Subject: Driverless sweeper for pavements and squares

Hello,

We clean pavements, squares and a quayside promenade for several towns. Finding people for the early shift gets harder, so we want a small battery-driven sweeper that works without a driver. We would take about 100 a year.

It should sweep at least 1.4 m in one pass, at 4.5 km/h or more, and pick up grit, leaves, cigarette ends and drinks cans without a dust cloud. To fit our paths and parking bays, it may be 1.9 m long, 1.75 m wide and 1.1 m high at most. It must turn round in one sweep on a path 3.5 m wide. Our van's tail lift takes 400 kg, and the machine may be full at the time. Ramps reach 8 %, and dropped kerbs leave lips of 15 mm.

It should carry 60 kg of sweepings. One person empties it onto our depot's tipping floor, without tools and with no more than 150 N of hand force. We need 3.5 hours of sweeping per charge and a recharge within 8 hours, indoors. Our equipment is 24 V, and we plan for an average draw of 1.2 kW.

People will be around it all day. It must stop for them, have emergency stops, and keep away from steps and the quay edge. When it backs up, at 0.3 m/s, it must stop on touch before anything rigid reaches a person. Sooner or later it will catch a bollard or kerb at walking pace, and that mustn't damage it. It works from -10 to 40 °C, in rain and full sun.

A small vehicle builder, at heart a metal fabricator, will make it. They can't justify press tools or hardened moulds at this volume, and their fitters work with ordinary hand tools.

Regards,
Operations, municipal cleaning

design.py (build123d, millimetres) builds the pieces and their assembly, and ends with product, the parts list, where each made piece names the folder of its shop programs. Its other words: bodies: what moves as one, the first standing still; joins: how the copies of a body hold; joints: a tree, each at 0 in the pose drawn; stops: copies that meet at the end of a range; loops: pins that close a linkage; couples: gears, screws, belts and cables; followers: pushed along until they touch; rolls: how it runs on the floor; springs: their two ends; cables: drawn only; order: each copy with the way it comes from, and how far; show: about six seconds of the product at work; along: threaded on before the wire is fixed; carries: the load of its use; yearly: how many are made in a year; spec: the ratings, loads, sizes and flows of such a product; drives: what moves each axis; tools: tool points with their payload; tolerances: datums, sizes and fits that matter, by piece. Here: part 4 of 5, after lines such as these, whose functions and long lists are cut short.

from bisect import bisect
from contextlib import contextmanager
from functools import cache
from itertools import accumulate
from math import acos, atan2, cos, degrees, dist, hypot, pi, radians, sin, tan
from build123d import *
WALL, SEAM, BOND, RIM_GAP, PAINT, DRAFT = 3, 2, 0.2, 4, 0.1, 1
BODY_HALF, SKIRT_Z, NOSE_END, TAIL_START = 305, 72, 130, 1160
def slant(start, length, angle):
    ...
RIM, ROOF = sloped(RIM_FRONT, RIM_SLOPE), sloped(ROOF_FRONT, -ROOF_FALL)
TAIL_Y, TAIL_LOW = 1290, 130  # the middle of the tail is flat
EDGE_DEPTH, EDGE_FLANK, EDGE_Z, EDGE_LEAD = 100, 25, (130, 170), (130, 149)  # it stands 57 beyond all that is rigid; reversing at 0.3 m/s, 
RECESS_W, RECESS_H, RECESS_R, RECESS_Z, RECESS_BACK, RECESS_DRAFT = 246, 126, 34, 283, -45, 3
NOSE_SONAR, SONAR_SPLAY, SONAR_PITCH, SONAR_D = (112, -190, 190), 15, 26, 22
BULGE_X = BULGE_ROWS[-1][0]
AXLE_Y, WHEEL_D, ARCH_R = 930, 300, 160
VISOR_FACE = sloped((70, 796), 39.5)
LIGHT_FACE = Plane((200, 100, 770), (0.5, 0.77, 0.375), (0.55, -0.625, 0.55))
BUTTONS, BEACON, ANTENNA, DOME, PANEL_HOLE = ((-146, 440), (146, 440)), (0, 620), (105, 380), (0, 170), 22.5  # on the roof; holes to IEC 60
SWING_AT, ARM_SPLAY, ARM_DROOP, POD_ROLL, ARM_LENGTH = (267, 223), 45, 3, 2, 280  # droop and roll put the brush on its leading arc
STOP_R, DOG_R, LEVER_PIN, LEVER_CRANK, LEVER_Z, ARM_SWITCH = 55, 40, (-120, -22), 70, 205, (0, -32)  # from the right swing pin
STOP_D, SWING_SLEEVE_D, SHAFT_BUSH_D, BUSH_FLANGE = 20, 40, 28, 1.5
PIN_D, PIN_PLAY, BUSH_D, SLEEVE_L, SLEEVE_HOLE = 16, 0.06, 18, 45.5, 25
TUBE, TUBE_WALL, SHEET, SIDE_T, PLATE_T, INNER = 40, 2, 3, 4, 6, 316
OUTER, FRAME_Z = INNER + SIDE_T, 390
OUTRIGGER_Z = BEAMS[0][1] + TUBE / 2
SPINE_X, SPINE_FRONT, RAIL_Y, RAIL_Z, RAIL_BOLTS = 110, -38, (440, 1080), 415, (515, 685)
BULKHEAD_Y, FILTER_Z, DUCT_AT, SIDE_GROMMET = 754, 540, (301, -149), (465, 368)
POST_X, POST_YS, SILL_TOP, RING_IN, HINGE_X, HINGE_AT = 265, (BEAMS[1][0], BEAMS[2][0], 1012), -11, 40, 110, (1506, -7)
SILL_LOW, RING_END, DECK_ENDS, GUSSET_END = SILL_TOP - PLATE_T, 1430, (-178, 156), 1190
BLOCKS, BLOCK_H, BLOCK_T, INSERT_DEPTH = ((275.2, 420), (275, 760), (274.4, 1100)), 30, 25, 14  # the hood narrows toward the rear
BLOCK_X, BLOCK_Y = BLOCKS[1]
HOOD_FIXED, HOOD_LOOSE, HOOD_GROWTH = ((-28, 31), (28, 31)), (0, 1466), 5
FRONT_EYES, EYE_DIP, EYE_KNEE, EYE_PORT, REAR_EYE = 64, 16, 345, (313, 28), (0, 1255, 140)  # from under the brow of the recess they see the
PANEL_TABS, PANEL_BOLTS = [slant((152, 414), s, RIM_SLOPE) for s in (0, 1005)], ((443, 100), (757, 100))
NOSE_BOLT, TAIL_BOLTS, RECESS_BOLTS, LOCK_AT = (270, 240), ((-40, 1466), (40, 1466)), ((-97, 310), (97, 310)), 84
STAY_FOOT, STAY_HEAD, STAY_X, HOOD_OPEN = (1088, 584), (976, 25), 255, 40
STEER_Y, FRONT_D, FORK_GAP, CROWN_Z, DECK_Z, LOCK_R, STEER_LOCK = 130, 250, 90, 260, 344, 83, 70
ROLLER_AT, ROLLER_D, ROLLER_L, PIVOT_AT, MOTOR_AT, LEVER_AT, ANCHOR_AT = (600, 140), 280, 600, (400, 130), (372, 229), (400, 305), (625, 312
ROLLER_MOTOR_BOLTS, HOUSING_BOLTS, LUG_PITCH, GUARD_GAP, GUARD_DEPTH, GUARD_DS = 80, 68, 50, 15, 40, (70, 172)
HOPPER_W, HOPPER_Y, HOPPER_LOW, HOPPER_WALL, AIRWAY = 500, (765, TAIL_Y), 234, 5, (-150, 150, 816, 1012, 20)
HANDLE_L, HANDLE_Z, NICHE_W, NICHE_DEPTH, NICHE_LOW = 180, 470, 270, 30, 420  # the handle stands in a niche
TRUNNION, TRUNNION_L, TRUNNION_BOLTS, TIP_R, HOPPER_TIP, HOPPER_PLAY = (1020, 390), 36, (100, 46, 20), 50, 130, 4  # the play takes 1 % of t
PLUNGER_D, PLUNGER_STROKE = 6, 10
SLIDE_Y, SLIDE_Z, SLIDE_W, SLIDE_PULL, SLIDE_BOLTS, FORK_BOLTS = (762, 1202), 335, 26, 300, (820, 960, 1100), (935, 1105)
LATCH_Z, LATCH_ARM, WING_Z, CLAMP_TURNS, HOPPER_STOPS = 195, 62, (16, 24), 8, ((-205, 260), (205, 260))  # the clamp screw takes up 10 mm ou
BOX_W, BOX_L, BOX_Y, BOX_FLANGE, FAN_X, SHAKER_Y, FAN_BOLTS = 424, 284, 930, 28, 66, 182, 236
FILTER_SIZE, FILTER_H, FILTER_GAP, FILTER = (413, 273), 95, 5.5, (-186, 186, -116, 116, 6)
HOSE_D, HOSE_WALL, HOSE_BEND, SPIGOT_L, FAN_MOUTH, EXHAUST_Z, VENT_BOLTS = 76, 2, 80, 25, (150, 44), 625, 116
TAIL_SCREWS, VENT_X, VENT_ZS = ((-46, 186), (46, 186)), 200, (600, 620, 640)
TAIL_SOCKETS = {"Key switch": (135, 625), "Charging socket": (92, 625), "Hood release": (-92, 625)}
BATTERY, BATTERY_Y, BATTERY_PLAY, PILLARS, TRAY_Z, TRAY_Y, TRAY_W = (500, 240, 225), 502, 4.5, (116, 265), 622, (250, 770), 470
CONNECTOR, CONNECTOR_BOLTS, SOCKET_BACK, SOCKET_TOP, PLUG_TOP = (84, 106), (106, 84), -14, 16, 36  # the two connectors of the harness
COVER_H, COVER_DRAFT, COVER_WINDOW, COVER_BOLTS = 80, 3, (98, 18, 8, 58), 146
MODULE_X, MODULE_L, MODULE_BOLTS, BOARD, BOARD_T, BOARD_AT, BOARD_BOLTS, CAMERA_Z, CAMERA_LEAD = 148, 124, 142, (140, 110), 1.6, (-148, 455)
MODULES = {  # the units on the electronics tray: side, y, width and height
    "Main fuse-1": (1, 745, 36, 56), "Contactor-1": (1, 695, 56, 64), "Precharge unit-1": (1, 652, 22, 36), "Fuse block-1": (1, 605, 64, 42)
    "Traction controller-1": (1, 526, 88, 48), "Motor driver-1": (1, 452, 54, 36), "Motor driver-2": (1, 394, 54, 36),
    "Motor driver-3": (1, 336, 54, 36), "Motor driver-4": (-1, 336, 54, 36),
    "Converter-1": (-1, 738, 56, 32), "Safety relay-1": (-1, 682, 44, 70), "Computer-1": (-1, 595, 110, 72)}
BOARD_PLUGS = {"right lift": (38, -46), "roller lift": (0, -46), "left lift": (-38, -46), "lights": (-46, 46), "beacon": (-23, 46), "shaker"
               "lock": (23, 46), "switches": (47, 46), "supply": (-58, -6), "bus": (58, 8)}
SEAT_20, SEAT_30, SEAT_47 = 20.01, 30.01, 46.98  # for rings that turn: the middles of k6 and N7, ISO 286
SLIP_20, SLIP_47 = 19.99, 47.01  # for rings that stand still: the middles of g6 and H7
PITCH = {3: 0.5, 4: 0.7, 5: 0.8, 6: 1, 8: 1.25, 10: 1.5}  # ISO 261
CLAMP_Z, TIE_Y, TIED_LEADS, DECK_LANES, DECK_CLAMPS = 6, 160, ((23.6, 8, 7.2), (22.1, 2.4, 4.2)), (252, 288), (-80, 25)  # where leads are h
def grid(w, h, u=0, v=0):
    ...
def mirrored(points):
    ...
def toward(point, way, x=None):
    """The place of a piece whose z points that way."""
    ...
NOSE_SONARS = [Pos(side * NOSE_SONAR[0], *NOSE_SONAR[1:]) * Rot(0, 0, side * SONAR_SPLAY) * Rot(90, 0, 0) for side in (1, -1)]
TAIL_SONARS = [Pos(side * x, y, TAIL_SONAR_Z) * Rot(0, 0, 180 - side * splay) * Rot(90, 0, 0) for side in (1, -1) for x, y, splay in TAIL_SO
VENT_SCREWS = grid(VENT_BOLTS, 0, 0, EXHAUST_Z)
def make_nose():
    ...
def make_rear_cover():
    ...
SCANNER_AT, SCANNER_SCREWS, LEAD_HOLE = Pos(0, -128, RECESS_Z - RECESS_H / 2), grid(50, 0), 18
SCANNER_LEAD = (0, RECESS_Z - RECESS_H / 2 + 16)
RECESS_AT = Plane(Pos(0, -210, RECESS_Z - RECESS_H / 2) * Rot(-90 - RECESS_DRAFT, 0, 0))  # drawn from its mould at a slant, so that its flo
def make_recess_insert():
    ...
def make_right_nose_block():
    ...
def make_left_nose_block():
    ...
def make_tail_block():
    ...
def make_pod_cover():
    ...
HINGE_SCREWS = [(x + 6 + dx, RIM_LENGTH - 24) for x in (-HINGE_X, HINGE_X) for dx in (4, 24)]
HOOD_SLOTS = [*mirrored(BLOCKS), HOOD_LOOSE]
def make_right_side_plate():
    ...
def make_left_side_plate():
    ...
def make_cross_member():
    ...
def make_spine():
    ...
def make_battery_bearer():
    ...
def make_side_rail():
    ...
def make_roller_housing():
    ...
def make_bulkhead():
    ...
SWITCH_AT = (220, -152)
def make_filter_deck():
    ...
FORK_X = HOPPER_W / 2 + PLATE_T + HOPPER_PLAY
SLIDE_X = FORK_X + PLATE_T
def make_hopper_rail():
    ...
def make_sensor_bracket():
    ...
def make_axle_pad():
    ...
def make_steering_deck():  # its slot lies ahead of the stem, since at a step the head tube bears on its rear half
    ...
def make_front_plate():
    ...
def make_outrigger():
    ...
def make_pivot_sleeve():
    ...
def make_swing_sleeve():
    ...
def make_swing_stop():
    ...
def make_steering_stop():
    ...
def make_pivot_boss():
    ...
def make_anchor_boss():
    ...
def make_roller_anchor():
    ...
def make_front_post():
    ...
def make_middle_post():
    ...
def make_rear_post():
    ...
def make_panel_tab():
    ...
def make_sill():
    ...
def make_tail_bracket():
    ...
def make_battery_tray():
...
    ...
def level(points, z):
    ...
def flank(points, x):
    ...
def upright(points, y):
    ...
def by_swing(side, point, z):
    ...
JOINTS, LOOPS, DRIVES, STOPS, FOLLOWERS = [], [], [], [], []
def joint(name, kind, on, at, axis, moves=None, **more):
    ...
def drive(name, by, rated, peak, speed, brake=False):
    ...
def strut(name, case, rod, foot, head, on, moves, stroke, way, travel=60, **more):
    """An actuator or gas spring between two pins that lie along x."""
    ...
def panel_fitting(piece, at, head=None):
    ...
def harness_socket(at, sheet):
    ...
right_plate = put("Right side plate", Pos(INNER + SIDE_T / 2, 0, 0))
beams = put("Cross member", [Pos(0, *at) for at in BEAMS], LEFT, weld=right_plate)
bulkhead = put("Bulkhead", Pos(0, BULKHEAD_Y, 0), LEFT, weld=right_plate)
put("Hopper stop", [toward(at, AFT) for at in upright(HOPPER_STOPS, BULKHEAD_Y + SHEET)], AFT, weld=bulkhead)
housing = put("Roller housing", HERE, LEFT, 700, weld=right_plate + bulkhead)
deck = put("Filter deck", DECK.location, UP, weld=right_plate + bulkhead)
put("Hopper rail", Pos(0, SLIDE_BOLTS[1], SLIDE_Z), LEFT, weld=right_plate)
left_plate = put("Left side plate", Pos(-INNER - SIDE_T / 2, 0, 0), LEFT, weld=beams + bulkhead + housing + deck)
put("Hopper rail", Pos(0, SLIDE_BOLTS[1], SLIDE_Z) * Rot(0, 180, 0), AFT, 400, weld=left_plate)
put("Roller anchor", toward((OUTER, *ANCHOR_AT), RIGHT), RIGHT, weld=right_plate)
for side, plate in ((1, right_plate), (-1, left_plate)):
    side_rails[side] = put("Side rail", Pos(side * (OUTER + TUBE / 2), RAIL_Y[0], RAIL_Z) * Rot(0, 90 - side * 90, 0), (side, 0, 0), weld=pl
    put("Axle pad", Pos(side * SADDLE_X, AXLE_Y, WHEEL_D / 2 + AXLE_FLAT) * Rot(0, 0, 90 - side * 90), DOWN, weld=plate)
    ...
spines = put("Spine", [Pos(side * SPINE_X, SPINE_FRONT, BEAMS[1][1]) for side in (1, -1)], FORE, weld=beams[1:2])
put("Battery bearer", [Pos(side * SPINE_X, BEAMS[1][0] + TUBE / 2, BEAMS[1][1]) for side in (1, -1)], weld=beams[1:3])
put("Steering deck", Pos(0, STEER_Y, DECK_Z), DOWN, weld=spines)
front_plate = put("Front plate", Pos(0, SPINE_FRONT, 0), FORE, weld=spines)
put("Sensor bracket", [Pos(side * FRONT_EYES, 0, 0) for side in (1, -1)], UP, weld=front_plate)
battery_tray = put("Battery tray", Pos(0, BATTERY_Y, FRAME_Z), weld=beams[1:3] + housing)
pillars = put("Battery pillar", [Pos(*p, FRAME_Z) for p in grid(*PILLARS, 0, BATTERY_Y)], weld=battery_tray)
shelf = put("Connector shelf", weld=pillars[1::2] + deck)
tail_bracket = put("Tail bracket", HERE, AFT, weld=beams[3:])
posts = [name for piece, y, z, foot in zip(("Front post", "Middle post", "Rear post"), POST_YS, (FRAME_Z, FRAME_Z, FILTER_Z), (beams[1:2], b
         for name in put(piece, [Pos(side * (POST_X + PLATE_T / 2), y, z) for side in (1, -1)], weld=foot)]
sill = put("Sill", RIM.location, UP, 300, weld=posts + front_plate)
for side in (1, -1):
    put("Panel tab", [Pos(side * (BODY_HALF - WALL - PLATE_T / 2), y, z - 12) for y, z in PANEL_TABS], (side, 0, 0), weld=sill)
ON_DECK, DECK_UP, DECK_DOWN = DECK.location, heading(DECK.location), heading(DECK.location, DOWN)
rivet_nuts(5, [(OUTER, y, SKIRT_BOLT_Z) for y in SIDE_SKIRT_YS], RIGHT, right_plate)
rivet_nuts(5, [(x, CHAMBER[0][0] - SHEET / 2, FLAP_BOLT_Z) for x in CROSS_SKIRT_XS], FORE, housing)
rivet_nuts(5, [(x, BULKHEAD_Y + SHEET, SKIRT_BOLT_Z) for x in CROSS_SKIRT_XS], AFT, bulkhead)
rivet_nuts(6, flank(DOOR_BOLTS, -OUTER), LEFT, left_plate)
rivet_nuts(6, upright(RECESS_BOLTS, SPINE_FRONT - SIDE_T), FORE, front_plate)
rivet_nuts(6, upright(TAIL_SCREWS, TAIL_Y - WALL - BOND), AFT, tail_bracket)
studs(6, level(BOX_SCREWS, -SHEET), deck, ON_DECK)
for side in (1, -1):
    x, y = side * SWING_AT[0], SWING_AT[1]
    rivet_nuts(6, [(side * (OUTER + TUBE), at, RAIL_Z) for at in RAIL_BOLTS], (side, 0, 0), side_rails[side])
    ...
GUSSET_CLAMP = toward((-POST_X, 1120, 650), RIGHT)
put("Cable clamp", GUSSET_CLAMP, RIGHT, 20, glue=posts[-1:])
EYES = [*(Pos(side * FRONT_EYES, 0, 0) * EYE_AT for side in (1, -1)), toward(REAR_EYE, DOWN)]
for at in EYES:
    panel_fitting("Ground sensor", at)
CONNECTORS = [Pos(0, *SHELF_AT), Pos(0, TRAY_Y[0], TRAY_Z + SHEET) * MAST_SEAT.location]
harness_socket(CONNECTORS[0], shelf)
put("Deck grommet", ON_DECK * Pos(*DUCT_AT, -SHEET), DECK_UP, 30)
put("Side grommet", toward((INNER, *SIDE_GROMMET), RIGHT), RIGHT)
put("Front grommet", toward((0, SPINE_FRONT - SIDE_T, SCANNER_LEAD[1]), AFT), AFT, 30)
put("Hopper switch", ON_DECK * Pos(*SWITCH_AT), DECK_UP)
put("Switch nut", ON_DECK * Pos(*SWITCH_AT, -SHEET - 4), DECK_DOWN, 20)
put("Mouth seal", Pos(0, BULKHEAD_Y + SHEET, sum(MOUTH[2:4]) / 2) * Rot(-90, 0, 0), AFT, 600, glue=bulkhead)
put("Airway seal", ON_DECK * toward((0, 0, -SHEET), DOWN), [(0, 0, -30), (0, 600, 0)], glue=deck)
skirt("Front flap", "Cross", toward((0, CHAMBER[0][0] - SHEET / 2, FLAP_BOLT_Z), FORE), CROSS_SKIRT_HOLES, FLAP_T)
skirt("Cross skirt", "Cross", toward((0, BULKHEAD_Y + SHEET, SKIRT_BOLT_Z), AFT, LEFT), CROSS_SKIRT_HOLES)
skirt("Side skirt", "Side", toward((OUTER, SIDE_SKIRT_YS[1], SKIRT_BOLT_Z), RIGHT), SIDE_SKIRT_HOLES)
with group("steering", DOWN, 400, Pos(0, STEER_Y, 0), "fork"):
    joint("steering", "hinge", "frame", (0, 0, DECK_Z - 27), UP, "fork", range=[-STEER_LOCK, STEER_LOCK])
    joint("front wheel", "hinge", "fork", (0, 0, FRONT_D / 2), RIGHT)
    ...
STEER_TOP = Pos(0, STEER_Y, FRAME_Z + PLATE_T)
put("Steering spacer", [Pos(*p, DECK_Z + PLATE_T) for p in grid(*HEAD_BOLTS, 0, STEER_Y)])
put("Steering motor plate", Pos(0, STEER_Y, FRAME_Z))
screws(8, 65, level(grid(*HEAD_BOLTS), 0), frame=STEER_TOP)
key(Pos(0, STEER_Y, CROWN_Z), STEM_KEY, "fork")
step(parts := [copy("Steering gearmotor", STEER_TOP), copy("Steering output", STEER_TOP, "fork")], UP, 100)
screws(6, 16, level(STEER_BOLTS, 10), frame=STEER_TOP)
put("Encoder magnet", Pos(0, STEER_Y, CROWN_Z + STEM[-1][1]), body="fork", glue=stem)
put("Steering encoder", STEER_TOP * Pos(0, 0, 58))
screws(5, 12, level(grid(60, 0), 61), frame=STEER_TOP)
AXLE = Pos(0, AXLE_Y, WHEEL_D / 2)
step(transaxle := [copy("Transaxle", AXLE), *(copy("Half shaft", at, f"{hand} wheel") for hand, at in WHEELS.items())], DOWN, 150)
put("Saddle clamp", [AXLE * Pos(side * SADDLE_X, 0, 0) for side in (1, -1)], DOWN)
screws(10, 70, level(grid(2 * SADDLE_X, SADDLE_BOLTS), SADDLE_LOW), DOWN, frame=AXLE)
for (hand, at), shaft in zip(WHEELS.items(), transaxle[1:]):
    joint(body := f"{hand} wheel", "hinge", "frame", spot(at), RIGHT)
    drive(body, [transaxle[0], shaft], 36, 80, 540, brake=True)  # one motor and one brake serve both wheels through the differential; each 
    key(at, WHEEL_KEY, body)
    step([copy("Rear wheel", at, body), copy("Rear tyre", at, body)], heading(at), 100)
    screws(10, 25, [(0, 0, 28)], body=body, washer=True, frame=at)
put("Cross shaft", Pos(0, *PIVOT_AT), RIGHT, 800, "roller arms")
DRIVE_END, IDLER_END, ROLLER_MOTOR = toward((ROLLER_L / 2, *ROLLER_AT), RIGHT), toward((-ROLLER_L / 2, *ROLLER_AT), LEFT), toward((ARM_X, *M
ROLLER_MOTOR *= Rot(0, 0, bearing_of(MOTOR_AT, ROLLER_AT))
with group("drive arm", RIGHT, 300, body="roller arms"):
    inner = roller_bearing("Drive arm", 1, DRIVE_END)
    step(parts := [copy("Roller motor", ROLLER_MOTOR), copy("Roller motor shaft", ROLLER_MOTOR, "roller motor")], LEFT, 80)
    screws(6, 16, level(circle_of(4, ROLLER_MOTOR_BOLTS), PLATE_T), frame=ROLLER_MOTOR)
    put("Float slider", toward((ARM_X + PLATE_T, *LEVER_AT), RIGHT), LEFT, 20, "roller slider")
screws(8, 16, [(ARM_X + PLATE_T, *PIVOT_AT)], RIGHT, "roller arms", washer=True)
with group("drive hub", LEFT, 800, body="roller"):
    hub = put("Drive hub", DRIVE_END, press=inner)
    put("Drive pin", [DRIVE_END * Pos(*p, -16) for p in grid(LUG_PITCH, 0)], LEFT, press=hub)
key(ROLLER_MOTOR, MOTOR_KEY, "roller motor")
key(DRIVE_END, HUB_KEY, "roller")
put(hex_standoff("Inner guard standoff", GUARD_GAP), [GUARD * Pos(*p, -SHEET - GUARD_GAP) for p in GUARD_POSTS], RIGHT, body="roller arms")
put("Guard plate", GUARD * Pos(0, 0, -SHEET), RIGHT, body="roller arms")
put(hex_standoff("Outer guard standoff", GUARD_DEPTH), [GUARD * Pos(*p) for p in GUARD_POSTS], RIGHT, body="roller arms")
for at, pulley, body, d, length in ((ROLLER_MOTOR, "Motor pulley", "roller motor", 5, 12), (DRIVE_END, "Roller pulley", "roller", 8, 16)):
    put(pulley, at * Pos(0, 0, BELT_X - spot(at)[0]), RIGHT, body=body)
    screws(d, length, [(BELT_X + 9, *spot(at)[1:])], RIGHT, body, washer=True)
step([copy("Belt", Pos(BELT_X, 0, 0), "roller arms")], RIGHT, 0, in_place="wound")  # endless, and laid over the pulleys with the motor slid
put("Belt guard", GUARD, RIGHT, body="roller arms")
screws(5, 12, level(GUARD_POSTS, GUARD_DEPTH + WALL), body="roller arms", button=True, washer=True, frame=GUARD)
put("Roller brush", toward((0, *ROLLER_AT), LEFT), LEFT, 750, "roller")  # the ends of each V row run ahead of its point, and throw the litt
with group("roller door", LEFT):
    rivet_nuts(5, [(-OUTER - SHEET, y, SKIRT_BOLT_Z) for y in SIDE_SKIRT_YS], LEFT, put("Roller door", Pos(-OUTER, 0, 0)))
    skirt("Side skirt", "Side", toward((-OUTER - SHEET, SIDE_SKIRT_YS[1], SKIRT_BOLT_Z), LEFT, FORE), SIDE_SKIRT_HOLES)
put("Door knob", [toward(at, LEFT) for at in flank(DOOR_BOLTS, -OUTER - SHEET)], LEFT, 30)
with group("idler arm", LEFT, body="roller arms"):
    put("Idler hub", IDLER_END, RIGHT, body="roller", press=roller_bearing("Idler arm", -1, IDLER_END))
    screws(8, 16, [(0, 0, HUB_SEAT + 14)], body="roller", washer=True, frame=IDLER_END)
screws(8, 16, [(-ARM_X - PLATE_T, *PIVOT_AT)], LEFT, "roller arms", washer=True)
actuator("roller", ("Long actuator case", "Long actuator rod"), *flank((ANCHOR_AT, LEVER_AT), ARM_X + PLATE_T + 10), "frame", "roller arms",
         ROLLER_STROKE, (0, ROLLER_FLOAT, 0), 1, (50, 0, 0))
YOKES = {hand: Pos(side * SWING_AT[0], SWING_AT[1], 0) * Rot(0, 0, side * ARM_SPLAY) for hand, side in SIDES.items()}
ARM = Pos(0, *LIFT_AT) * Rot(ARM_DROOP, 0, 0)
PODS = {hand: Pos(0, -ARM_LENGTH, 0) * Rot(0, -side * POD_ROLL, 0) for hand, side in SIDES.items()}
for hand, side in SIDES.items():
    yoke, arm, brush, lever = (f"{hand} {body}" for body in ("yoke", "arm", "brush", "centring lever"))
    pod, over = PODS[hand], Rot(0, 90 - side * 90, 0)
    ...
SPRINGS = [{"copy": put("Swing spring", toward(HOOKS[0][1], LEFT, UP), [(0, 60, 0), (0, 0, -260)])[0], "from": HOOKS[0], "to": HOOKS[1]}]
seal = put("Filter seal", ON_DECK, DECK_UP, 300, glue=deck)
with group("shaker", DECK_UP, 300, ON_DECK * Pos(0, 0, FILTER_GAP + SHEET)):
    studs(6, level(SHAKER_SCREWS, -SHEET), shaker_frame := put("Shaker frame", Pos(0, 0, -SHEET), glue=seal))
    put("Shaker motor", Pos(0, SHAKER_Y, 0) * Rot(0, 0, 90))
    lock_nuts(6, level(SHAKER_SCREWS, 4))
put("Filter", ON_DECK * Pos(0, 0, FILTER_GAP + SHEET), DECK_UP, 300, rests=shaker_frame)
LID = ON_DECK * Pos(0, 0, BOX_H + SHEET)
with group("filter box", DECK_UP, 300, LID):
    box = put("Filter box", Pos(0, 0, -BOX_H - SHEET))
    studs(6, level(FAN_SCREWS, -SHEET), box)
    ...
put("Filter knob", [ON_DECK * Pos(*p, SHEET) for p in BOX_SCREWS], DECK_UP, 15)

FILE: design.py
with group("exhaust hose", heading(ON_DECK, AFT), 40):
    hose = put("Exhaust hose")
    for end in HOSE_ENDS:
        put("Hose clip", end * Pos(0, 0, SPIGOT_L / 2), heading(end, DOWN), 30, clamp=hose)

# Nose, rear cover, and what holds the hood
RIM_UP, RIM_DOWN, RIM_AFT = (heading(RIM.location, way) for way in (UP, DOWN, AFT))
with group("nose", heading(RIM.location, FORE), 260):
    nose = put("Nose")
    with group("recess", AFT, 400):
        put("Recess insert", RECESS_AT.location, glue=nose)
        put("Laser scanner", SCANNER_AT, FORE, 150)
        screws(5, 12, level(SCANNER_SCREWS, -WALL), DOWN, frame=SCANNER_AT)
    for piece, at, sonar in zip(("Right nose block", "Left nose block"), mirrored([NOSE_BOLT]), NOSE_SONARS):
        put("Insert", RIM.location * Pos(*at, SILL_LOW), RIM_UP, press=put(piece, RIM.location, AFT, 150, glue=nose))
        put("Ultrasonic sensor", sonar, heading(sonar, DOWN), 60, glue=nose)
screws(6, 20, upright(RECESS_BOLTS, RECESS_BACK), FORE, button=True, washer=True)
with group("rear cover", RIM_AFT, 200):
    cover = put("Rear cover")
    put("Insert", [RIM.location * Pos(*at, SILL_LOW) for at in TAIL_BOLTS], RIM_UP, press=put("Tail block", RIM.location, FORE, 200, glue=cover))
    rivet_nuts(5, upright(VENT_SCREWS, TAIL_Y), AFT, cover)
    for piece, (x, z) in TAIL_SOCKETS.items():
        panel_fitting(piece, toward((x, TAIL_Y, z), AFT))
    for sonar in TAIL_SONARS:
        put("Ultrasonic sensor", sonar, heading(sonar, DOWN), 60, glue=cover)
    put("Safety edge", HERE, AFT, glue=cover)
put("Exhaust vent", toward((0, TAIL_Y, EXHAUST_Z), AFT, LEFT), AFT, 50)
screws(5, 16, upright(VENT_SCREWS, TAIL_Y + 3), AFT, button=True)
screws(5, 12, level((*mirrored([NOSE_BOLT]), *TAIL_BOLTS), SILL_TOP), button=True, frame=RIM.location)
screws(6, 20, upright(TAIL_SCREWS, TAIL_Y), AFT, button=True, washer=True)
LATCH, LOCK = toward((0, TAIL_Y, LATCH_Z), AFT, LEFT), RIM.location * Pos(0, LOCK_AT, SILL_TOP)
step(parts := [copy("Hood lock", LOCK), copy("Lock bolt", LOCK, "hood lock")], RIM_UP, 60)
screws(5, 8, level(grid(48, 0), 3), button=True, frame=LOCK)
joint("hood lock", "slide", "frame", spot(LOCK, (0, 0, 16.2)), RIM_AFT, range=[0, 12])
drive("hood lock", parts, 100, 150, 20)
HINGES = [RIM.location * Pos(x, *HINGE_AT) for x in (-HINGE_X, HINGE_X)]
put("Fixed hinge leaf", HINGES, RIM_UP)
screws(5, 8, level(HINGE_SCREWS, SILL_TOP + 3), button=True, frame=RIM.location)
put("Hood seal", RIM.location, RIM_UP, 500, glue=sill)

# Battery and electronics. To change the battery, the two harness plugs and the fan's are pulled, and the tray lifts off by four screws with its wiring on it.
with group("battery", UP, 400, Pos(0, BATTERY_Y, FRAME_Z + SHEET)):
    battery = put("Battery")
    for end in (1, -1):
        put("Battery side pad", toward((end * BATTERY[0] / 2, 0, 17), (end, 0, 0)), (end, 0, 0), glue=battery)
        put("Battery side pad", [toward((x, end * BATTERY[1] / 2, BATTERY[2] / 2), (0, end, 0), UP) for x, _ in grid(PILLARS[0], 0)], (0, end, 0), glue=battery)

with group("electronics", UP, 300, Pos(0, 0, TRAY_Z)):
    tray = put("Electronics tray")
    put("Standoff", [Pos(*p) for p in grid(*BOARD_BOLTS, *BOARD_AT)], DOWN, press=tray)
    studs(5, level(TRAY_STUDS, 0), tray)
    put("Battery pad", [Pos(0, BATTERY_Y + y, -6) for y in (-50, 50)], DOWN, glue=tray)
    put("Control board", Pos(*BOARD_AT, 12))
    screws(3, 6, level(grid(*BOARD_BOLTS, *BOARD_AT), 12 + BOARD_T))
    put("Board cover", Pos(*BOARD_AT, SHEET))
    put("Board grommet", Pos(*BOARD_AT, SHEET), RIGHT, 30)
    for name, (side, y, _, _) in MODULES.items():
        put(name[:-2], Pos(side * MODULE_X, y, SHEET) * Rot(0, 0, 90 - side * 90))
    mast, camera = put("Camera mast", Pos(0, TRAY_Y[0], SHEET)), toward((0, TRAY_Y[0], CAMERA_Z - TRAY_Z), FORE)
    lock_nuts(5, level(TRAY_STUDS, 2 * SHEET))
    rivet_nuts(5, level(grid(56, 0), 0), UP, mast, camera)
    harness_socket(Pos(0, 0, -TRAY_Z) * CONNECTORS[1], mast)
    put("Deck grommet", camera * Pos(0, -CAMERA_LEAD, -SHEET), FORE, 30)
    put("Camera", camera, FORE)
    screws(5, 16, level(grid(56, 0), 3), button=True, frame=camera)
screws(8, 16, level(grid(*PILLARS, 0, BATTERY_Y), TRAY_Z + SHEET))
for at in CONNECTORS:
    put("Harness plug", at, heading(at), 60)
    screws(5, 12, level(JACK_SCREWS, SOCKET_TOP + 4), frame=at)

# Hood, hopper and side panels
joint("hood", "hinge", "frame", spot(RIM.location, (0, *HINGE_AT)), LEFT, range=[0, HOOD_OPEN], after={"hood lock": 12})
with group("hood", RIM_UP, 500, body="hood", aside={"Lock bolt-1": [12 * v for v in RIM_AFT]}):
    hood = put("Hood", RIM.location)
    blocks = [("Hood side block", Pos(0, y) * Rot(0, 0, turn) * Pos(x - BLOCK_X, 0), [(BLOCK_X, 0)]) for x, y in BLOCKS for turn in (0, 180)]
    for piece, at, points in (*blocks, ("Hood front block", HERE, HOOD_FIXED), ("Hood rear block", HERE, [HOOD_LOOSE])):
        foot = put(piece, RIM.location * at, RIM_DOWN, 60, glue=hood)
        put("Insert", [RIM.location * at * toward((*p, 0), DOWN) for p in points], RIM_DOWN, 20, press=foot)
    put("Chrome band", RIM.location, RIM_UP, 500, glue=hood)
    put("Visor window", VISOR_FACE.location, heading(VISOR_FACE.location), glue=hood)
    for hand, side in (("Right", 1), ("Left", -1)):
        (x, y, z), (i, j, k), (u, v, w) = LIGHT_FACE.origin, LIGHT_FACE.x_dir, LIGHT_FACE.z_dir
        light = toward((side * x, y, z), (side * u, v, w), (i, side * j, side * k))
        with group(f"{hand.lower()} light", heading(light), frame=light):
            put(f"{hand} LED strip", HERE, DOWN, glue=put(f"{hand} light lens", glue=hood))
    put("Cable clamp", ROOF_CLAMP := ROOF.location * toward((88, 680, -WALL), DOWN), DOWN, glue=hood)
    for piece, at, head in (*(("Stop button", at, "Stop button head") for at in BUTTONS), ("Beacon", BEACON, None), ("Antenna", ANTENNA, None), ("Satellite antenna", DOME, None)):
        panel_fitting(piece, ROOF.location * Pos(*at), head)
    with group("hood frame", RIM_DOWN, 100, RIM.location):
        ring_frame = put("Hood frame")
        put("Stay lug", [Pos(side * (POST_X + PLATE_T / 2), STAY_HEAD[0], 0) for side in (1, -1)], weld=ring_frame)
        rivet_nuts(5, [(-x, s, -SHEET) for x, s in HINGE_SCREWS], DOWN, ring_frame)
        put("Hood hinge leaf", [Pos(x, *HINGE_AT) for x in (-HINGE_X, HINGE_X)], DOWN)
        screws(5, 16, [(-x, s, -SHEET - 3) for x, s in HINGE_SCREWS], DOWN, button=True)
        put("Rim seal", glue=ring_frame)
    screws(5, 12, level((*HOOD_FIXED, *HOOD_SLOTS), -SHEET), DOWN, button=True, washer=True, frame=RIM.location)
    for hand, side in SIDES.items():
        strut(f"{hand} stay", "Gas spring tube", "Gas spring rod", spot(RIM.location, (side * STAY_X, *STAY_HEAD)), (side * STAY_X, *STAY_FOOT), "hood", "frame", [0, 172], RIM_DOWN)
        put("Shoulder screw", RIM.location * toward((side * POST_X, *STAY_HEAD), (-side, 0, 0)), (-side, 0, 0), 40)
put("Shoulder screw", [at * toward((0.2, 0, 0), LEFT) for at in HINGES], LEFT, 40)
for side in (1, -1):
    put("Shoulder screw", toward((side * POST_X, *STAY_FOOT), (-side, 0, 0)), [(-side * 60, 0, 0), (0, 80, 0), (0, 0, -150), (0, 300, 0)])
SLACKENED = {"hopper clamp": 360 * CLAMP_TURNS}
UNLATCHED = {**SLACKENED, "hopper latch": 90}
DRAWN_OUT = {**UNLATCHED, "right slide beam": SLIDE_PULL, "left slide beam": SLIDE_PULL, "hopper": SLIDE_PULL}
with group("hopper", AFT, 2 * SLIDE_PULL, body="hopper"):
    hopper = put("Hopper")
    for hand, side in SIDES.items():
        with group(f"{hand} trunnion", (side, 0, 0)):
            plate = put("Trunnion plate", Pos(side * (HOPPER_W + PLATE_T) / 2, *TRUNNION))
            pins = put("Trunnion pin", [toward((side * HOPPER_W / 2, TRUNNION[0] + u, TRUNNION[1]), (side, 0, 0)) for u in (0, TIP_R)], (side, 0, 0), weld=plate)
        screws(6, 12, flank(TRUNNION_SCREWS, side * (HOPPER_W / 2 - HOPPER_WALL)), (-side, 0, 0), button=True, washer=True, path=[(-side * 140, 0, 0), (0, -120, 0), (0, 0, 250)])
        with group(f"{hand} slide", (side, 0, 0), body="hopper forks"):
            at = Pos(0, 0, SLIDE_Z) * Rot(0, 90 - side * 90, 0)
            step([copy("Slide track", at, "frame"), copy("Slide beam", at, f"{hand} slide beam"), copy("Slide runner", at)], UP, 0)
            joint(f"{hand} slide beam", "slide", "frame", (side * SLIDE_X, TRUNNION[0], SLIDE_Z), AFT, range=[0, SLIDE_PULL], after=UNLATCHED)
            fork = put("Hopper fork", Pos(side * (FORK_X + PLATE_T / 2), *TRUNNION), (-side, 0, 0))
            screws(6, 16, [(side * FORK_X, y, SLIDE_Z) for y in FORK_BOLTS], (-side, 0, 0), button=True)
        put("Trunnion collar", toward((side * (SLIDE_X + 0.5), *TRUNNION), (side, 0, 0)), (side, 0, 0), 40, clamp=pins[:1])
    TIP_LOCK = toward((SLIDE_X, TRUNNION[0] - TIP_R, TRUNNION[1]), RIGHT)
    step(plunger := [copy("Plunger body", TIP_LOCK, "hopper forks"), copy("Plunger pin", TIP_LOCK, "tip lock")], RIGHT, 40)
    put("Hopper handle", toward((0, HANDLE_Y, HANDLE_Z), AFT), AFT)
    screws(6, 16, upright(HANDLE_SCREWS, HANDLE_Y - HOPPER_WALL), FORE, washer=True)
for side in (1, -1):
    screws(8, 12, [(side * (SLIDE_X + SLIDE_W + SHEET), y, SLIDE_Z) for y in SLIDE_BOLTS], (side, 0, 0), path=[(side * 60, 0, 0)])
with group("latch", AFT, 60, LATCH):
    step(parts := [copy("Latch body"), copy("Latch wing", body="hopper latch")], UP, 0)
    spindle = put("Clamp screw", Pos(0, LATCH_ARM, 0), UP, 40, "hopper clamp")
    clamp = put("Thrust pad", Pos(0, LATCH_ARM, 0), DOWN, 20, "hopper clamp", press=spindle)
put("Latch nut", LATCH * Pos(0, 0, -WALL - BOND - SHEET - 6), [(0, -70, 0), (0, 0, -150)])
joint("hopper latch", "hinge", "frame", spot(LATCH), AFT, range=[0, 90], holds_by=parts, after=SLACKENED)
joint("hopper clamp", "screw", "hopper latch", spot(LATCH, (0, LATCH_ARM, WING_Z[0])), AFT, pitch=PITCH[8], range=[0, 360 * CLAMP_TURNS], holds_by=clamp + hopper)
joint("hopper", "slide", "right slide beam", (SLIDE_X, TRUNNION[0], SLIDE_Z), AFT, "hopper forks", range=[0, SLIDE_PULL], after=UNLATCHED)
joint("tip lock", "slide", "hopper forks", spot(TIP_LOCK), RIGHT, range=[0, PLUNGER_STROKE], holds_by=plunger, after=DRAWN_OUT)
joint("hopper tip", "hinge", "hopper forks", (0, *TRUNNION), RIGHT, "hopper", range=[0, HOPPER_TIP],
      after={**DRAWN_OUT, "tip lock": PLUNGER_STROKE})  # 110 N at the handle tip a full hopper until it pours
STOPS += [{"joint": "hopper tip", "at": end, "between": pins[1:] + fork} for end in (0, HOPPER_TIP)]
for piece, side in (("Right side panel", 1), ("Left side panel", -1)):
    put("Panel bracket", Pos(0, sum(RAIL_BOLTS) / 2, 0) * Rot(0, 0, 90 - side * 90), (side, 0, 0))
    screws(6, 20, [(side * (OUTER + TUBE + PLATE_T), y, RAIL_Z) for y in RAIL_BOLTS], (side, 0, 0), button=True)
    put(piece, HERE, (side, 0, 0), 500)
    screws(6, 12, flank(PANEL_TABS, side * (BODY_HALF + PAINT)) + flank(PANEL_BOLTS, side * (BULGE_X + PAINT)), (side, 0, 0), button=True, washer=True)
SEATS = (("Steering stem", SEAT_30, (32,), "js6"), ("Front axle", SLIP_20, (-23, 23), "js6"), ("Drive hub", SEAT_20, (HUB_SEAT + 7,), "js6"),
         ("Idler hub", SEAT_20, (HUB_SEAT + 7,), "js6"), ("Head tube", CUP_SEAT, (-50, -3), "H7"), ("Bearing housing", SLIP_47, (7,), "JS7"),
         ("Pivot sleeve", BUSH_D, (0,), "H7"), ("Pivot boss", SHAFT_BUSH_D, (-4,), "H7"), ("Swing sleeve", SHAFT_BUSH_D, (-8,), "H7"))  # bands on the sizes as drawn

# ---------------------------------------------------------------- cables
CABLES, BOARD_LEADS, RED = [], [], "red rubber"
COVER_OUT = BOARD_AT[0] + COVER_SIZE[0] / 2 + 20
COVER_LANES = ("right lift", "roller lift", "left lift", "supply", "bus", "bus", "lights", "lights", "beacon", "shaker", "lock", "switches")


def cable(d, *route, finish="black rubber"):
    """A cable through corners, parted where it meets a harness connector. A body's name in the route holds the corners after it."""
    corners, body = [], "frame"
    for item in route:
        if isinstance(item, str):
            body = item
            continue
        for seat in map(Plane, CONNECTORS if corners else ()):
            a, b = (seat.to_local_coords(Vector(at)) for at in (corners[-1][1], item))
            if a.Z * b.Z < 0 and all(abs(at.X) < CONNECTOR[0] / 2 and abs(at.Y) < CONNECTOR[1] / 2 for at in (a, b)):
                near, far = (seat.from_local_coords((a.X, a.Y, SOCKET_BACK if at.Z < 0 else PLUG_TOP)) for at in (a, b))
                lead(d, [*corners, (body, near)], finish)
                corners = [(body, far)]
        corners.append((body, Vector(item)))
    lead(d, corners, finish)


def lead(d, corners, finish):
    """From plug to plug, each corner bent to 3.3 diameters."""
    ways = [(b - a).normalized() for (_, a), (_, b) in zip(corners, corners[1:])]
    BOARD_LEADS.extend((at.Y, d) for _, at in corners if at.X == COVER_OUT)
    through = [(*corners[0], ways[0])]
    for (body, at), before, after in zip(corners[1:], ways, ways[1:]):
        reach = 3.3 * d * tan(radians(before.get_angle(after) / 2))
        through += [(body, at - before * reach, before), (body, at + after * reach, after)] if reach > 0.2 else [(body, at, after)]
    through.append((*corners[-1], ways[-1]))
    CABLES.append({"d": d, "finish": finish, "through": [[body, spot(HERE, at), [round(v, 4) for v in way]] for body, at, way in through]})


def socket(name, dy=0, row=1):
    """A unit's socket, and the end of the straight lead before it."""
    side, y, _, _ = MODULES[name if name in MODULES else f"{name}-1"]
    return [(side * (MODULE_X - MODULE_L / 2 - out), y + dy, TRAY_Z + SHEET + 20 * row) for out in (3, 20)]


def plug(name, second=False):
    """From a plug of the board, out through the grommet of its cover."""
    x, y = (a + b for a, b in zip(BOARD_AT, BOARD_PLUGS[name]))
    lane, z = BOARD_AT[1] + 8 * (COVER_LANES.index(name) + second) - 44, TRAY_Z + SHEET + COVER_WINDOW[3]
    return [(x, y, TRAY_Z + 12 + BOARD_T), (x, y, TRAY_Z + 26), (x, lane, z), (COVER_OUT, lane, z)]


def aisle(start, x, z, y):
    """From a socket into a lane between the two rows of units, and along it."""
    return [*start, (x, start[-1][1], z), (x, y, z)]


def link(d, start, x, z, end, **more):
    cable(d, *aisle(start, x, z, end[-1][1]), *end[::-1], **more)


POLE_Y, POLE_Z, LANE = BATTERY_Y + BATTERY[1] / 2 + 16, FRAME_Z + SHEET + 150, TRAY_Z + SHEET + 20
for d, pole, riser, top, end, finish in ((10, 32, (0, 734), 684, socket("Main fuse", 7)[:1], RED),
                                         (10, -32, (-32, 700), 682, [(20, socket("Fuse block", 9)[0][1], LANE), socket("Fuse block", 9)[0]], "black rubber"),
                                         (9, 0, (-10, 748), LANE + 20, socket("Main fuse", 7, 2)[:1], "black rubber")):  # plus, minus and charge
    cable(d, (pole, POLE_Y, POLE_Z), (*riser, POLE_Z), (*riser, top), *end, finish=finish)
link(10, socket("Main fuse", -3)[:1], 42, LANE, socket("Contactor", -22)[:1], finish=RED)
link(10, socket("Contactor", 20)[:1], 48, LANE + 24, socket("Fuse block", 22)[:1], finish=RED)
link(7, socket("Fuse block", -4)[:1], 52, LANE, socket("Traction controller", 18)[:1], finish=RED)
link(7, socket("Fuse block", 3)[:1], 44, LANE, socket("Traction controller", 10)[:1])
for k, (name, d, x, z) in enumerate((("Motor driver-1", 9, 32, LANE), ("Motor driver-2", 5, 24, LANE), ("Motor driver-3", 5, 17, LANE), ("Motor driver-4", 5, 10, LANE),
                                     ("Converter", 5, -44, LANE), ("Safety relay", 4, -50, LANE))):
    link(d, socket("Fuse block", -26 + 3 * k), x, z, socket(name, 16))
link(5, socket("Fuse block", -12), -20, 700, plug("supply"))
link(5, socket("Converter", -12), -36, 672, socket("Computer", 48))
cable(4, *socket("Safety relay", -18), *socket("Precharge unit", -7)[::-1])  # the stop circuit feeds the precharge relay, and through it the coil
link(4, socket("Precharge unit", 0), 54, 676, socket("Contactor", 0))
cable(4, *socket("Safety relay", 6), *socket("Contactor", -6)[::-1])  # mirror contact
link(4, socket("Safety relay", 16), -54, 682, socket("Motor driver-4", -11))  # the second channel runs from enable input to enable input
link(4, socket("Safety relay", 12), -28, 664, socket("Traction controller", -38))
link(4, socket("Safety relay", -16), -38, 664, socket("Computer", 40))
link(5, socket("Precharge unit", 4), 46, 662, socket("Main fuse", -12))
link(5, socket("Precharge unit", -4), 46, LANE, socket("Fuse block", -2))
link(4, socket("Computer", -48), -34, 690, plug("bus"))  # the CAN bus runs from unit to unit
link(4, plug("bus", True), -30, 670, socket("Motor driver-4", 8))
for dy in (-18, -11):
    cable(4, socket("Motor driver-4", dy)[0], socket("Motor driver-3", dy)[0])
for a, b in (("Motor driver-3", "Motor driver-2"), ("Motor driver-2", "Motor driver-1")):
    link(4, socket(a, 2), 42, LANE + 8, socket(b, -11))
for a, b in (("Motor driver-3", "Motor driver-2"), ("Motor driver-2", "Motor driver-1"), ("Motor driver-1", "Traction controller")):
    link(4, socket(a, 8), 48, LANE, socket(b, -18))

# Forward, by the connector in the camera mast
DROP_Y, NOSE_Y = TRAY_Y[0] - PLUG_TOP - 36, SPINE_FRONT + 26
cable(5, *aisle(socket("Computer", -40), 0, 735, TRAY_Y[0] + 40), *((0, TRAY_Y[0] + y, CAMERA_Z - z) for y, z in ((40, CAMERA_LEAD), (-20, CAMERA_LEAD), (-20, 17))))
cable(7, *aisle(socket("Motor driver-2", -5), 14, 672, STEER_Y - 76), spot(STEER_TOP, (14, -76, 145)))
cable(4, *aisle(socket("Computer", -32), 0, 672, STEER_Y), spot(STEER_TOP, (0, 0, 80)))
cable(5, *aisle(socket("Computer", -24), -8, 684, 60), (-8, NOSE_Y, 600), (0, NOSE_Y, SCANNER_LEAD[1] + 2), spot(SCANNER_AT, (0, 38, 18)))
cable(3, *aisle(socket("Safety relay", -12), -14, 690, 60), (-14, NOSE_Y + 6, 600), (0, NOSE_Y + 6, SCANNER_LEAD[1] - 3), spot(SCANNER_AT, (0, 38, 13)))
for side, eye_at in zip((1, -1), EYES):
    cable(4, *aisle(socket("Computer", 4 * side + 16), side * 23, 718, 70), (side * FRONT_EYES, 22, 616), *(spot(eye_at, (0, 0, z)) for z in (-52, -30)))
    cable(4, *aisle(socket("Safety relay", 2 * side - 2), side * 44, 700, DROP_Y), (side * 145, 230, 480), (side * 145, 160, 300), (side * 170, 160, 140),
          *(by_swing(side, ARM_SWITCH, z) for z in (140, OUTRIGGER_Z - 12)))
cable(4, *aisle(plug("lock"), 8, 700, 60), (8, NOSE_Y, 616), spot(LOCK, (8, 80, 13)), spot(LOCK, (8, 32, 13)))
cable(11, *aisle(socket("Motor driver-1", -5), 26, 690, DROP_Y - 4), (26, DROP_Y - 4, 520), (50, 290, 420), (50, 290, 250), "roller arms", (60, *MOTOR_AT), spot(ROLLER_MOTOR, (0, 0, -180)))
for (hand, side), driver, sonar, case in zip(SIDES.items(), ("Motor driver-3", "Motor driver-4"), NOSE_SONARS, AT["Actuator case"]):
    cable(4, *aisle(socket("Computer", 4 * side - 12), side * 16, 708, 60), (side * 34, NOSE_Y, 616), (side * 34, NOSE_Y, NOSE_SONAR[2]), spot(sonar, (0, 0, -22)))
    cable(5, *aisle(plug(f"{hand} lift"), side * 32, 728, DROP_Y), spot(case, (0, 68, -150)), f"{hand} actuator case", spot(case, (0, 38, -30)), spot(case, (0, 38, 14)))
    for (u0, z0, _), (d, lane, x, z, in_pod) in zip(TIED_LEADS, (
            (7, aisle(socket(driver, -5), side * 38, 676, DROP_Y), 190, 24, ((36, 58, 24), (28, 32.6, 24))),
            (4, aisle(socket("Computer", 4 * side + 4), side * 30, 708, DROP_Y - 10), 178, 16, ((36, 66, 16), (54, 30, 16), (54, -24, 16), (15, -70, 16), (15, -70, -19))))):
        tied = ((36, TIE_Y + 85, z), (u0, TIE_Y + 25, z0), (u0, TIE_Y - 25, z0))
        on_arm = [spot(YOKES[hand] * ARM, (-side * u, v - ARM_LENGTH, w)) for u, v, w in ((36, ARM_LENGTH + 50 - z, z), *tied)]
        on_arm += [spot(YOKES[hand] * ARM * PODS[hand], (-side * u, v, w)) for u, v, w in in_pod]
        cable(d, *lane, (side * x, 190, 540), (side * x, 150, 420), f"{hand} arm", *on_arm)
cable(5, *aisle(plug("roller lift"), 34, 722, 696), (34, 696, 530), (285, 680, 520), *((x, *SIDE_GROMMET) for x in (285, 349)),
      "roller actuator case", *(spot(AT["Long actuator case"][0], (0, 38, z)) for z in (122, 108)))

# Rearward, leads go down by the connector on the shelf, and along the edges of the deck; none crosses the filter box.
def beside_box(start, k, y, lane):
    """The k-th lead of the row that goes down at y, on to the end of its lane."""
    x, z = 22 - 8 * k if lane > 0 else 8 * k - 28, 566 - 5 * k
    return [*aisle(start, x, 676 + 9 * k, y), (x, y, z), (0.86 * lane, 735, 556), *(spot(ON_DECK, (lane, along, CLAMP_Z)) for along in (-112, 150))]


def at_tail(name, dx=0, dz=0):
    x, z = TAIL_SOCKETS[name]
    return [(x + dx, TAIL_Y - depth, z + dz) for depth in (85, 40)]


for k, (d, dy, (u, v), (end, r)) in enumerate(((7, 0, (4, -3.5), (184, 54)), (7, -8, (-4, -3.5), (172, 54)), (4, 26, (3, 5), (236, 45)), (4, 34, (-3, 5), (265, 25)))):
    (duct, y, _), x, low = spot(ON_DECK, (DUCT_AT[0] + u, DUCT_AT[1] + v, 0)), 24 - 9 * k, 70  # motor, brake and encoder of the transaxle
    cable(d, *aisle(socket("Traction controller", dy), x, 700, 668), (x, 668, 550 - 8 * k), (230, y - 70, 574), (duct, y, 570), (duct, y, WHEEL_D / 2 - 5 + low),
          *(spot(AXLE, (end, *slant((92, -5), reach, 135))) for reach in (low * 2 ** 0.5, r)))
for d, start, z in ((6, socket("Fuse block", 14), 100), (4, socket("Traction controller", -30), 90)):
    cable(d, *aisle(start, 34, 640 + z, 740), *(spot(LID, (FAN_X, along, z)) for along in (-100, -42)))
cable(4, *aisle(plug("switches"), 30, 728, 722), (30, 722, 560), (110, 740, 566), *(spot(ON_DECK, (*SWITCH_AT, z)) for z in (64, 30)))
NEAR, FAR = DECK_LANES
cable(9, socket("Main fuse", -7, 2)[0], (22, *socket("Main fuse", -7, 2)[0][1:]), (22, 738, 540), (NEAR, 738, 540),
      *(spot(ON_DECK, (NEAR, along, CLAMP_Z)) for along in (-112, 175)), *at_tail("Charging socket", dz=-3))
for k, (start, end) in enumerate(((socket("Traction controller", 40), at_tail("Charging socket", dz=5)), (socket("Main fuse"), at_tail("Key switch", -4)),
                                  (socket("Fuse block", -8), at_tail("Key switch", 4)))):
    cable(4, *beside_box(start, k, 682, FAR - 10 + 5 * k), (FAR - 15, 1120 + 6 * k, 570), *end)
CHAIN = [(at, -22, 10) for at in TAIL_SONARS]
CHAIN.insert(2, (EYES[2] * Rot(0, 0, 180), -30, 4))
ENTRIES, EXITS = ([[spot(at, (way * u, 0, back - out)) for out in (32, 0)] for at, back, u in CHAIN] for way in (-1, 1))
for k, start, end in ((3, socket("Computer", 32), ENTRIES[0]), (4, socket("Safety relay", -6), [(EDGE_LEAD[0], TAIL_Y - depth, EDGE_LEAD[1]) for depth in (70, -BOND)])):
    cable(4, *beside_box(start, k, 704, FAR - 10 + 5 * k), *((297, 1113 + 5 * k, z) for z in (555, 185)), *end)
for start, end in zip(EXITS, ENTRIES[1:]):
    cable(4, *start[::-1], *end)
cable(4, *beside_box(plug("shaker"), 0, 742, 2.2 - NEAR), *(spot(ON_DECK, (x, SHAKER_Y, FILTER_GAP + SHEET + 36)) for x in (-200, -44)))
cable(4, *at_tail("Hood release")[::-1], *(spot(ON_DECK, (-NEAR - 2.2, along, CLAMP_Z)) for along in (175, -112)), (-285, 740, 530), (-285, 325, 460), (-150, 280, 530),
      (-80, 60, 580), (-12, NOSE_Y, 560), spot(LOCK, (-12, 80, 13)), spot(LOCK, (-12, 32, 13)))  # the Bowden cable draws the lock's bolt without power


def under_roof(at, depth):
    return [spot(ROOF.location, (*at, z)) for z in (-75, -depth)]

LED_FEEDS = [[spot(ROOF.location, (side * 150, 100, -75)), *(spot(AT[f"{hand.title()} LED strip"][0], (side * 123, 33, z)) for z in (-50, -0.1))] for hand, side in SIDES.items()]
for k, (start, end) in enumerate(((socket("Safety relay", -8), under_roof(BUTTONS[0], 45)), (plug("lights"), LED_FEEDS[1]), (plug("beacon"), under_roof(BEACON, 18)),
                                  (socket("Computer", 24), under_roof(ANTENNA, 18)), (socket("Computer", 28), under_roof(DOME, 18)), (plug("lights", True), LED_FEEDS[0]))):
    u, y = 4 * k - 10, 1178 + 4 * k  # between two clamps, the hood's leads cross along its hinge line, and twist as it opens
    on_post, on_roof = [spot(GUSSET_CLAMP, (u, along, CLAMP_Z)) for along in (-85, 35)], [spot(ROOF_CLAMP, (u, along, CLAMP_Z)) for along in (-25, 25)]
    cable(4, *beside_box(start, k, 718, -FAR - u), *on_post, (-120 - u, y, 715), "hood", (88 + u, y, 745), (88 + u, 1120, 815), *on_roof, *end)
cable(4, "hood", *under_roof((BUTTONS[0][0] + 5, BUTTONS[0][1]), 45)[::-1], *under_roof(BUTTONS[1], 45))

if __name__ == "__main__":
    assembly = Compound(children=[
        *[at * make_right_side_plate() for at in AT["Right side plate"]],  # Right side plate
        *[at * make_cross_member() for at in AT["Cross member"]],  # Cross member
        *[at * make_bulkhead() for at in AT["Bulkhead"]],  # Bulkhead
        *[at * make_roller_housing() for at in AT["Roller housing"]],  # Roller housing
        *[at * make_filter_deck() for at in AT["Filter deck"]],  # Filter deck
        *[at * make_hopper_rail() for at in AT["Hopper rail"]],  # Hopper rail
        *[at * make_left_side_plate() for at in AT["Left side plate"]],  # Left side plate
        *[at * make_anchor_boss() for at in AT["Anchor boss"]],  # Anchor boss
        *[at * make_roller_anchor() for at in AT["Roller anchor"]],  # Roller anchor
        *[at * make_side_rail() for at in AT["Side rail"]],  # Side rail
        *[at * make_axle_pad() for at in AT["Axle pad"]],  # Axle pad
        *[at * make_pivot_boss() for at in AT["Pivot boss"]],  # Pivot boss
        *[at * make_outrigger() for at in AT["Outrigger"]],  # Outrigger
        *[at * make_swing_sleeve() for at in AT["Swing sleeve"]],  # Swing sleeve
        *[at * make_swing_stop() for at in AT["Swing stop"]],  # Swing stop
        *[at * make_swing_dog() for at in AT["Swing dog"]],  # Swing dog
        *[at * make_lift_stop() for at in AT["Lift stop"]],  # Lift stop
        *[at * make_centring_lever() for at in AT["Centring lever"]],  # Centring lever
        *[at * make_lever_bush() for at in AT["Lever bush"]],  # Lever bush
        *[at * make_lever_screw() for at in AT["Lever screw"]],  # Lever screw
        *[at * make_arm_switch() for at in AT["Arm switch"]],  # Arm switch
        *[at * make_float_slider() for at in AT["Float slider"]],  # Float slider
        *[at * make_spine() for at in AT["Spine"]],  # Spine
        *[at * make_battery_bearer() for at in AT["Battery bearer"]],  # Battery bearer
        *[at * make_steering_deck() for at in AT["Steering deck"]],  # Steering deck
        *[at * make_front_plate() for at in AT["Front plate"]],  # Front plate
        *[at * make_sensor_bracket() for at in AT["Sensor bracket"]],  # Sensor bracket
        *[at * make_ground_sensor() for at in AT["Ground sensor"]],  # Ground sensor
        *[at * make_battery_tray() for at in AT["Battery tray"]],  # Battery tray
        *[at * make_battery_pillar() for at in AT["Battery pillar"]],  # Battery pillar
        *[at * make_tail_bracket() for at in AT["Tail bracket"]],  # Tail bracket
        *[at * make_front_post() for at in AT["Front post"]],  # Front post
        *[at * make_middle_post() for at in AT["Middle post"]],  # Middle post
        *[at * make_rear_post() for at in AT["Rear post"]],  # Rear post
        *[at * make_sill() for at in AT["Sill"]],  # Sill
        *[at * make_panel_tab() for at in AT["Panel tab"]],  # Panel tab
        *[at * make_rivet_nut(5) for at in AT["Rivet nut M5"]],  # Rivet nut M5
        *[at * make_rivet_nut(6) for at in AT["Rivet nut M6"]],  # Rivet nut M6
        *[at * make_stud(6) for at in AT["Stud M6"]],  # Stud M6
        *[at * make_shaft_bush() for at in AT["Shaft bush"]],  # Shaft bush
        *[at * make_deck_grommet() for at in AT["Deck grommet"]],  # Deck grommet
        *[at * make_side_grommet() for at in AT["Side grommet"]],  # Side grommet
        *[at * make_front_grommet() for at in AT["Front grommet"]],  # Front grommet
        *[at * make_hopper_switch() for at in AT["Hopper switch"]],  # Hopper switch
        *[at * make_switch_nut() for at in AT["Switch nut"]],  # Switch nut
        *[at * make_mouth_seal() for at in AT["Mouth seal"]],  # Mouth seal
        *[at * make_airway_seal() for at in AT["Airway seal"]],  # Airway seal
        *[at * make_slide_track() for at in AT["Slide track"]],  # Slide track
        *[at * make_slide_beam() for at in AT["Slide beam"]],  # Slide beam
        *[at * make_slide_runner() for at in AT["Slide runner"]],  # Slide runner
        *[at * make_hopper_fork() for at in AT["Hopper fork"]],  # Hopper fork
        *[at * make_button_screw(6, 16) for at in AT["Button screw M6x16, nylon patch"]],  # Button screw M6x16, nylon patch
        *[at * make_screw(8, 12) for at in AT["Screw M8x12, nylon patch"]],  # Screw M8x12, nylon patch
        *[at * make_cable_clip() for at in AT["Cable clip"]],  # Cable clip
        *[at * make_cross_skirt() for at in AT["Cross skirt"]],  # Cross skirt
        *[at * make_front_flap() for at in AT["Front flap"]],  # Front flap
        *[at * make_cross_skirt_strip() for at in AT["Cross skirt strip"]],  # Cross skirt strip
        *[at * make_button_screw(5, 16) for at in AT["Button screw M5x16, nylon patch"]],  # Button screw M5x16, nylon patch
        *[at * make_side_skirt() for at in AT["Side skirt"]],  # Side skirt
        *[at * make_side_skirt_strip() for at in AT["Side skirt strip"]],  # Side skirt strip
        *[at * make_fork_crown() for at in AT["Fork crown"]],  # Fork crown
        *[at * make_steering_stem() for at in AT["Steering stem"]],  # Steering stem
        *[at * make_fork_leg() for at in AT["Fork leg"]],  # Fork leg
        *[at * make_steering_stop() for at in AT["Steering stop"]],  # Steering stop
        *[at * make_stem_seal() for at in AT["Stem seal"]],  # Stem seal
        *[at * make_bearing_cone() for at in AT["Bearing cone"]],  # Bearing cone
        *[at * make_head_tube() for at in AT["Head tube"]],  # Head tube
        *[at * make_bearing_cup() for at in AT["Bearing cup"]],  # Bearing cup
        *[at * make_stem_nut() for at in AT["Stem nut"]],  # Stem nut
        *[at * make_stem_collar() for at in AT["Stem collar"]],  # Stem collar
        *[at * make_front_wheel() for at in AT["Front wheel"]],  # Front wheel
        *[at * make_front_tyre() for at in AT["Front tyre"]],  # Front tyre
        *[at * make_front_axle() for at in AT["Front axle"]],  # Front axle
        *[at * make_bearing_2rs_inner_ring() for at in AT["Bearing 2RS inner ring"]],  # Bearing 2RS inner ring
        *[at * make_bearing_2rs_outer_ring() for at in AT["Bearing 2RS outer ring"]],  # Bearing 2RS outer ring
        *[at * make_axle_spacer() for at in AT["Axle spacer"]],  # Axle spacer
        *[at * make_screw(10, 25) for at in AT["Screw M10x25, nylon patch"]],  # Screw M10x25, nylon patch
        *[at * make_steering_spacer() for at in AT["Steering spacer"]],  # Steering spacer
        *[at * make_steering_motor_plate() for at in AT["Steering motor plate"]],  # Steering motor plate
        *[at * make_screw(8, 65) for at in AT["Screw M8x65, nylon patch"]],  # Screw M8x65, nylon patch
        *[at * make_key(6, 32) for at in AT["Key 6x32"]],  # Key 6x32
        *[at * make_steering_gearmotor() for at in AT["Steering gearmotor"]],  # Steering gearmotor
        *[at * make_steering_output() for at in AT["Steering output"]],  # Steering output
        *[at * make_screw(6, 16) for at in AT["Screw M6x16, nylon patch"]],  # Screw M6x16, nylon patch
        *[at * make_encoder_magnet() for at in AT["Encoder magnet"]],  # Encoder magnet
        *[at * make_steering_encoder() for at in AT["Steering encoder"]],  # Steering encoder
        *[at * make_screw(5, 12) for at in AT["Screw M5x12, nylon patch"]],  # Screw M5x12, nylon patch
        *[at * make_transaxle() for at in AT["Transaxle"]],  # Transaxle
        *[at * make_half_shaft() for at in AT["Half shaft"]],  # Half shaft
        *[at * make_saddle_clamp() for at in AT["Saddle clamp"]],  # Saddle clamp
        *[at * make_screw(10, 70) for at in AT["Screw M10x70, nylon patch"]],  # Screw M10x70, nylon patch
        *[at * make_key(8, 45) for at in AT["Key 8x45"]],  # Key 8x45
        *[at * make_rear_wheel() for at in AT["Rear wheel"]],  # Rear wheel
        *[at * make_rear_tyre() for at in AT["Rear tyre"]],  # Rear tyre
        *[at * make_washer(10) for at in AT["Washer M10"]],  # Washer M10
        *[at * make_cross_shaft() for at in AT["Cross shaft"]],  # Cross shaft
        *[at * make_bearing_housing() for at in AT["Bearing housing"]],  # Bearing housing
        *[at * make_drive_arm() for at in AT["Drive arm"]],  # Drive arm
        *[at * make_screw(6, 12) for at in AT["Screw M6x12, nylon patch"]],  # Screw M6x12, nylon patch
        *[at * make_roller_motor() for at in AT["Roller motor"]],  # Roller motor
        *[at * make_roller_motor_shaft() for at in AT["Roller motor shaft"]],  # Roller motor shaft
        *[at * make_washer(8) for at in AT["Washer M8"]],  # Washer M8
        *[at * make_screw(8, 16) for at in AT["Screw M8x16, nylon patch"]],  # Screw M8x16, nylon patch
        *[at * make_drive_hub() for at in AT["Drive hub"]],  # Drive hub
        *[at * make_drive_pin() for at in AT["Drive pin"]],  # Drive pin
        *[at * make_key(5, 20) for at in AT["Key 5x20"]],  # Key 5x20
        *[at * make_key(6, 20) for at in AT["Key 6x20"]],  # Key 6x20
        *[at * make_hex_standoff(GUARD_GAP) for at in AT["Inner guard standoff"]],  # Inner guard standoff
        *[at * make_guard_plate() for at in AT["Guard plate"]],  # Guard plate
        *[at * make_hex_standoff(GUARD_DEPTH) for at in AT["Outer guard standoff"]],  # Outer guard standoff
        *[at * make_motor_pulley() for at in AT["Motor pulley"]],  # Motor pulley
        *[at * make_washer(5) for at in AT["Washer M5"]],  # Washer M5
        *[at * make_roller_pulley() for at in AT["Roller pulley"]],  # Roller pulley
        *[at * make_belt() for at in AT["Belt"]],  # Belt
        *[at * make_belt_guard() for at in AT["Belt guard"]],  # Belt guard
        *[at * make_button_screw(5, 12) for at in AT["Button screw M5x12, nylon patch"]],  # Button screw M5x12, nylon patch
        *[at * make_roller_brush() for at in AT["Roller brush"]],  # Roller brush
        *[at * make_idler_hub() for at in AT["Idler hub"]],  # Idler hub
        *[at * make_roller_door() for at in AT["Roller door"]],  # Roller door
        *[at * make_door_knob() for at in AT["Door knob"]],  # Door knob
        *[at * make_idler_arm() for at in AT["Idler arm"]],  # Idler arm
        *[at * make_actuator_case() for at in AT["Actuator case"]],  # Actuator case
        *[at * make_actuator_rod() for at in AT["Actuator rod"]],  # Actuator rod
        *[at * make_long_actuator_case() for at in AT["Long actuator case"]],  # Long actuator case
        *[at * make_long_actuator_rod() for at in AT["Long actuator rod"]],  # Long actuator rod
        *[at * make_shoulder_screw() for at in AT["Shoulder screw"]],  # Shoulder screw
        *[at * make_yoke_floor() for at in AT["Yoke floor"]],  # Yoke floor
        *[at * make_swing_pin() for at in AT["Swing pin"]],  # Swing pin
        *[at * make_short_cheek() for at in AT["Short cheek"]],  # Short cheek
        *[at * make_tall_cheek() for at in AT["Tall cheek"]],  # Tall cheek
        *[at * make_arm_tube() for at in AT["Arm tube"]],  # Arm tube
        *[at * make_pivot_sleeve() for at in AT["Pivot sleeve"]],  # Pivot sleeve
        *[at * make_arm_tail() for at in AT["Arm tail"]],  # Arm tail
        *[at * make_arm_end_plate() for at in AT["Arm end plate"]],  # Arm end plate
        *[at * make_brush_motor_plate() for at in AT["Brush motor plate"]],  # Brush motor plate
        *[at * make_arm_bush() for at in AT["Arm bush"]],  # Arm bush
        *[at * make_brush_gearmotor() for at in AT["Brush gearmotor"]],  # Brush gearmotor
        *[at * make_brush_motor_shaft() for at in AT["Brush motor shaft"]],  # Brush motor shaft
        *[at * make_cable_tie() for at in AT["Cable tie"]],  # Cable tie
        *[at * make_pod_cover() for at in AT["Pod cover"]],  # Pod cover
        *[at * make_insert() for at in AT["Insert"]],  # Insert
        *[at * make_hex_standoff(POD_POST) for at in AT["Pod standoff"]],  # Pod standoff
        *[at * make_ultrasonic_sensor() for at in AT["Ultrasonic sensor"]],  # Ultrasonic sensor
        *[at * make_brush_hub() for at in AT["Brush hub"]],  # Brush hub
        *[at * make_brush_disc() for at in AT["Brush disc"]],  # Brush disc
        *[at * make_brush_bristles() for at in AT["Brush bristles"]],  # Brush bristles
        *[at * make_screw(8, 35) for at in AT["Screw M8x35, nylon patch"]],  # Screw M8x35, nylon patch
        *[at * make_lift_pin() for at in AT["Lift pin"]],  # Lift pin
        *[at * make_clip() for at in AT["Clip"]],  # Clip
        *[at * make_screw(10, 20) for at in AT["Screw M10x20, nylon patch"]],  # Screw M10x20, nylon patch
        *[at * make_swing_spring() for at in AT["Swing spring"]],  # Swing spring
        *[at * make_nose() for at in AT["Nose"]],  # Nose
        *[at * make_recess_insert() for at in AT["Recess insert"]],  # Recess insert
        *[at * make_laser_scanner() for at in AT["Laser scanner"]],  # Laser scanner
        *[at * make_right_nose_block() for at in AT["Right nose block"]],  # Right nose block
        *[at * make_left_nose_block() for at in AT["Left nose block"]],  # Left nose block
        *[at * make_washer(6) for at in AT["Washer M6"]],  # Washer M6
        *[at * make_button_screw(6, 20) for at in AT["Button screw M6x20, nylon patch"]],  # Button screw M6x20, nylon patch
        *[at * make_rear_cover() for at in AT["Rear cover"]],  # Rear cover
        *[at * make_tail_block() for at in AT["Tail block"]],  # Tail block
        *[at * make_key_switch() for at in AT["Key switch"]],  # Key switch
        *[at * make_panel_nut() for at in AT["Panel nut"]],  # Panel nut
        *[at * make_charging_socket() for at in AT["Charging socket"]],  # Charging socket
        *[at * make_hood_release() for at in AT["Hood release"]],  # Hood release
        *[at * make_safety_edge() for at in AT["Safety edge"]],  # Safety edge
        *[at * make_hood_lock() for at in AT["Hood lock"]],  # Hood lock
        *[at * make_lock_bolt() for at in AT["Lock bolt"]],  # Lock bolt
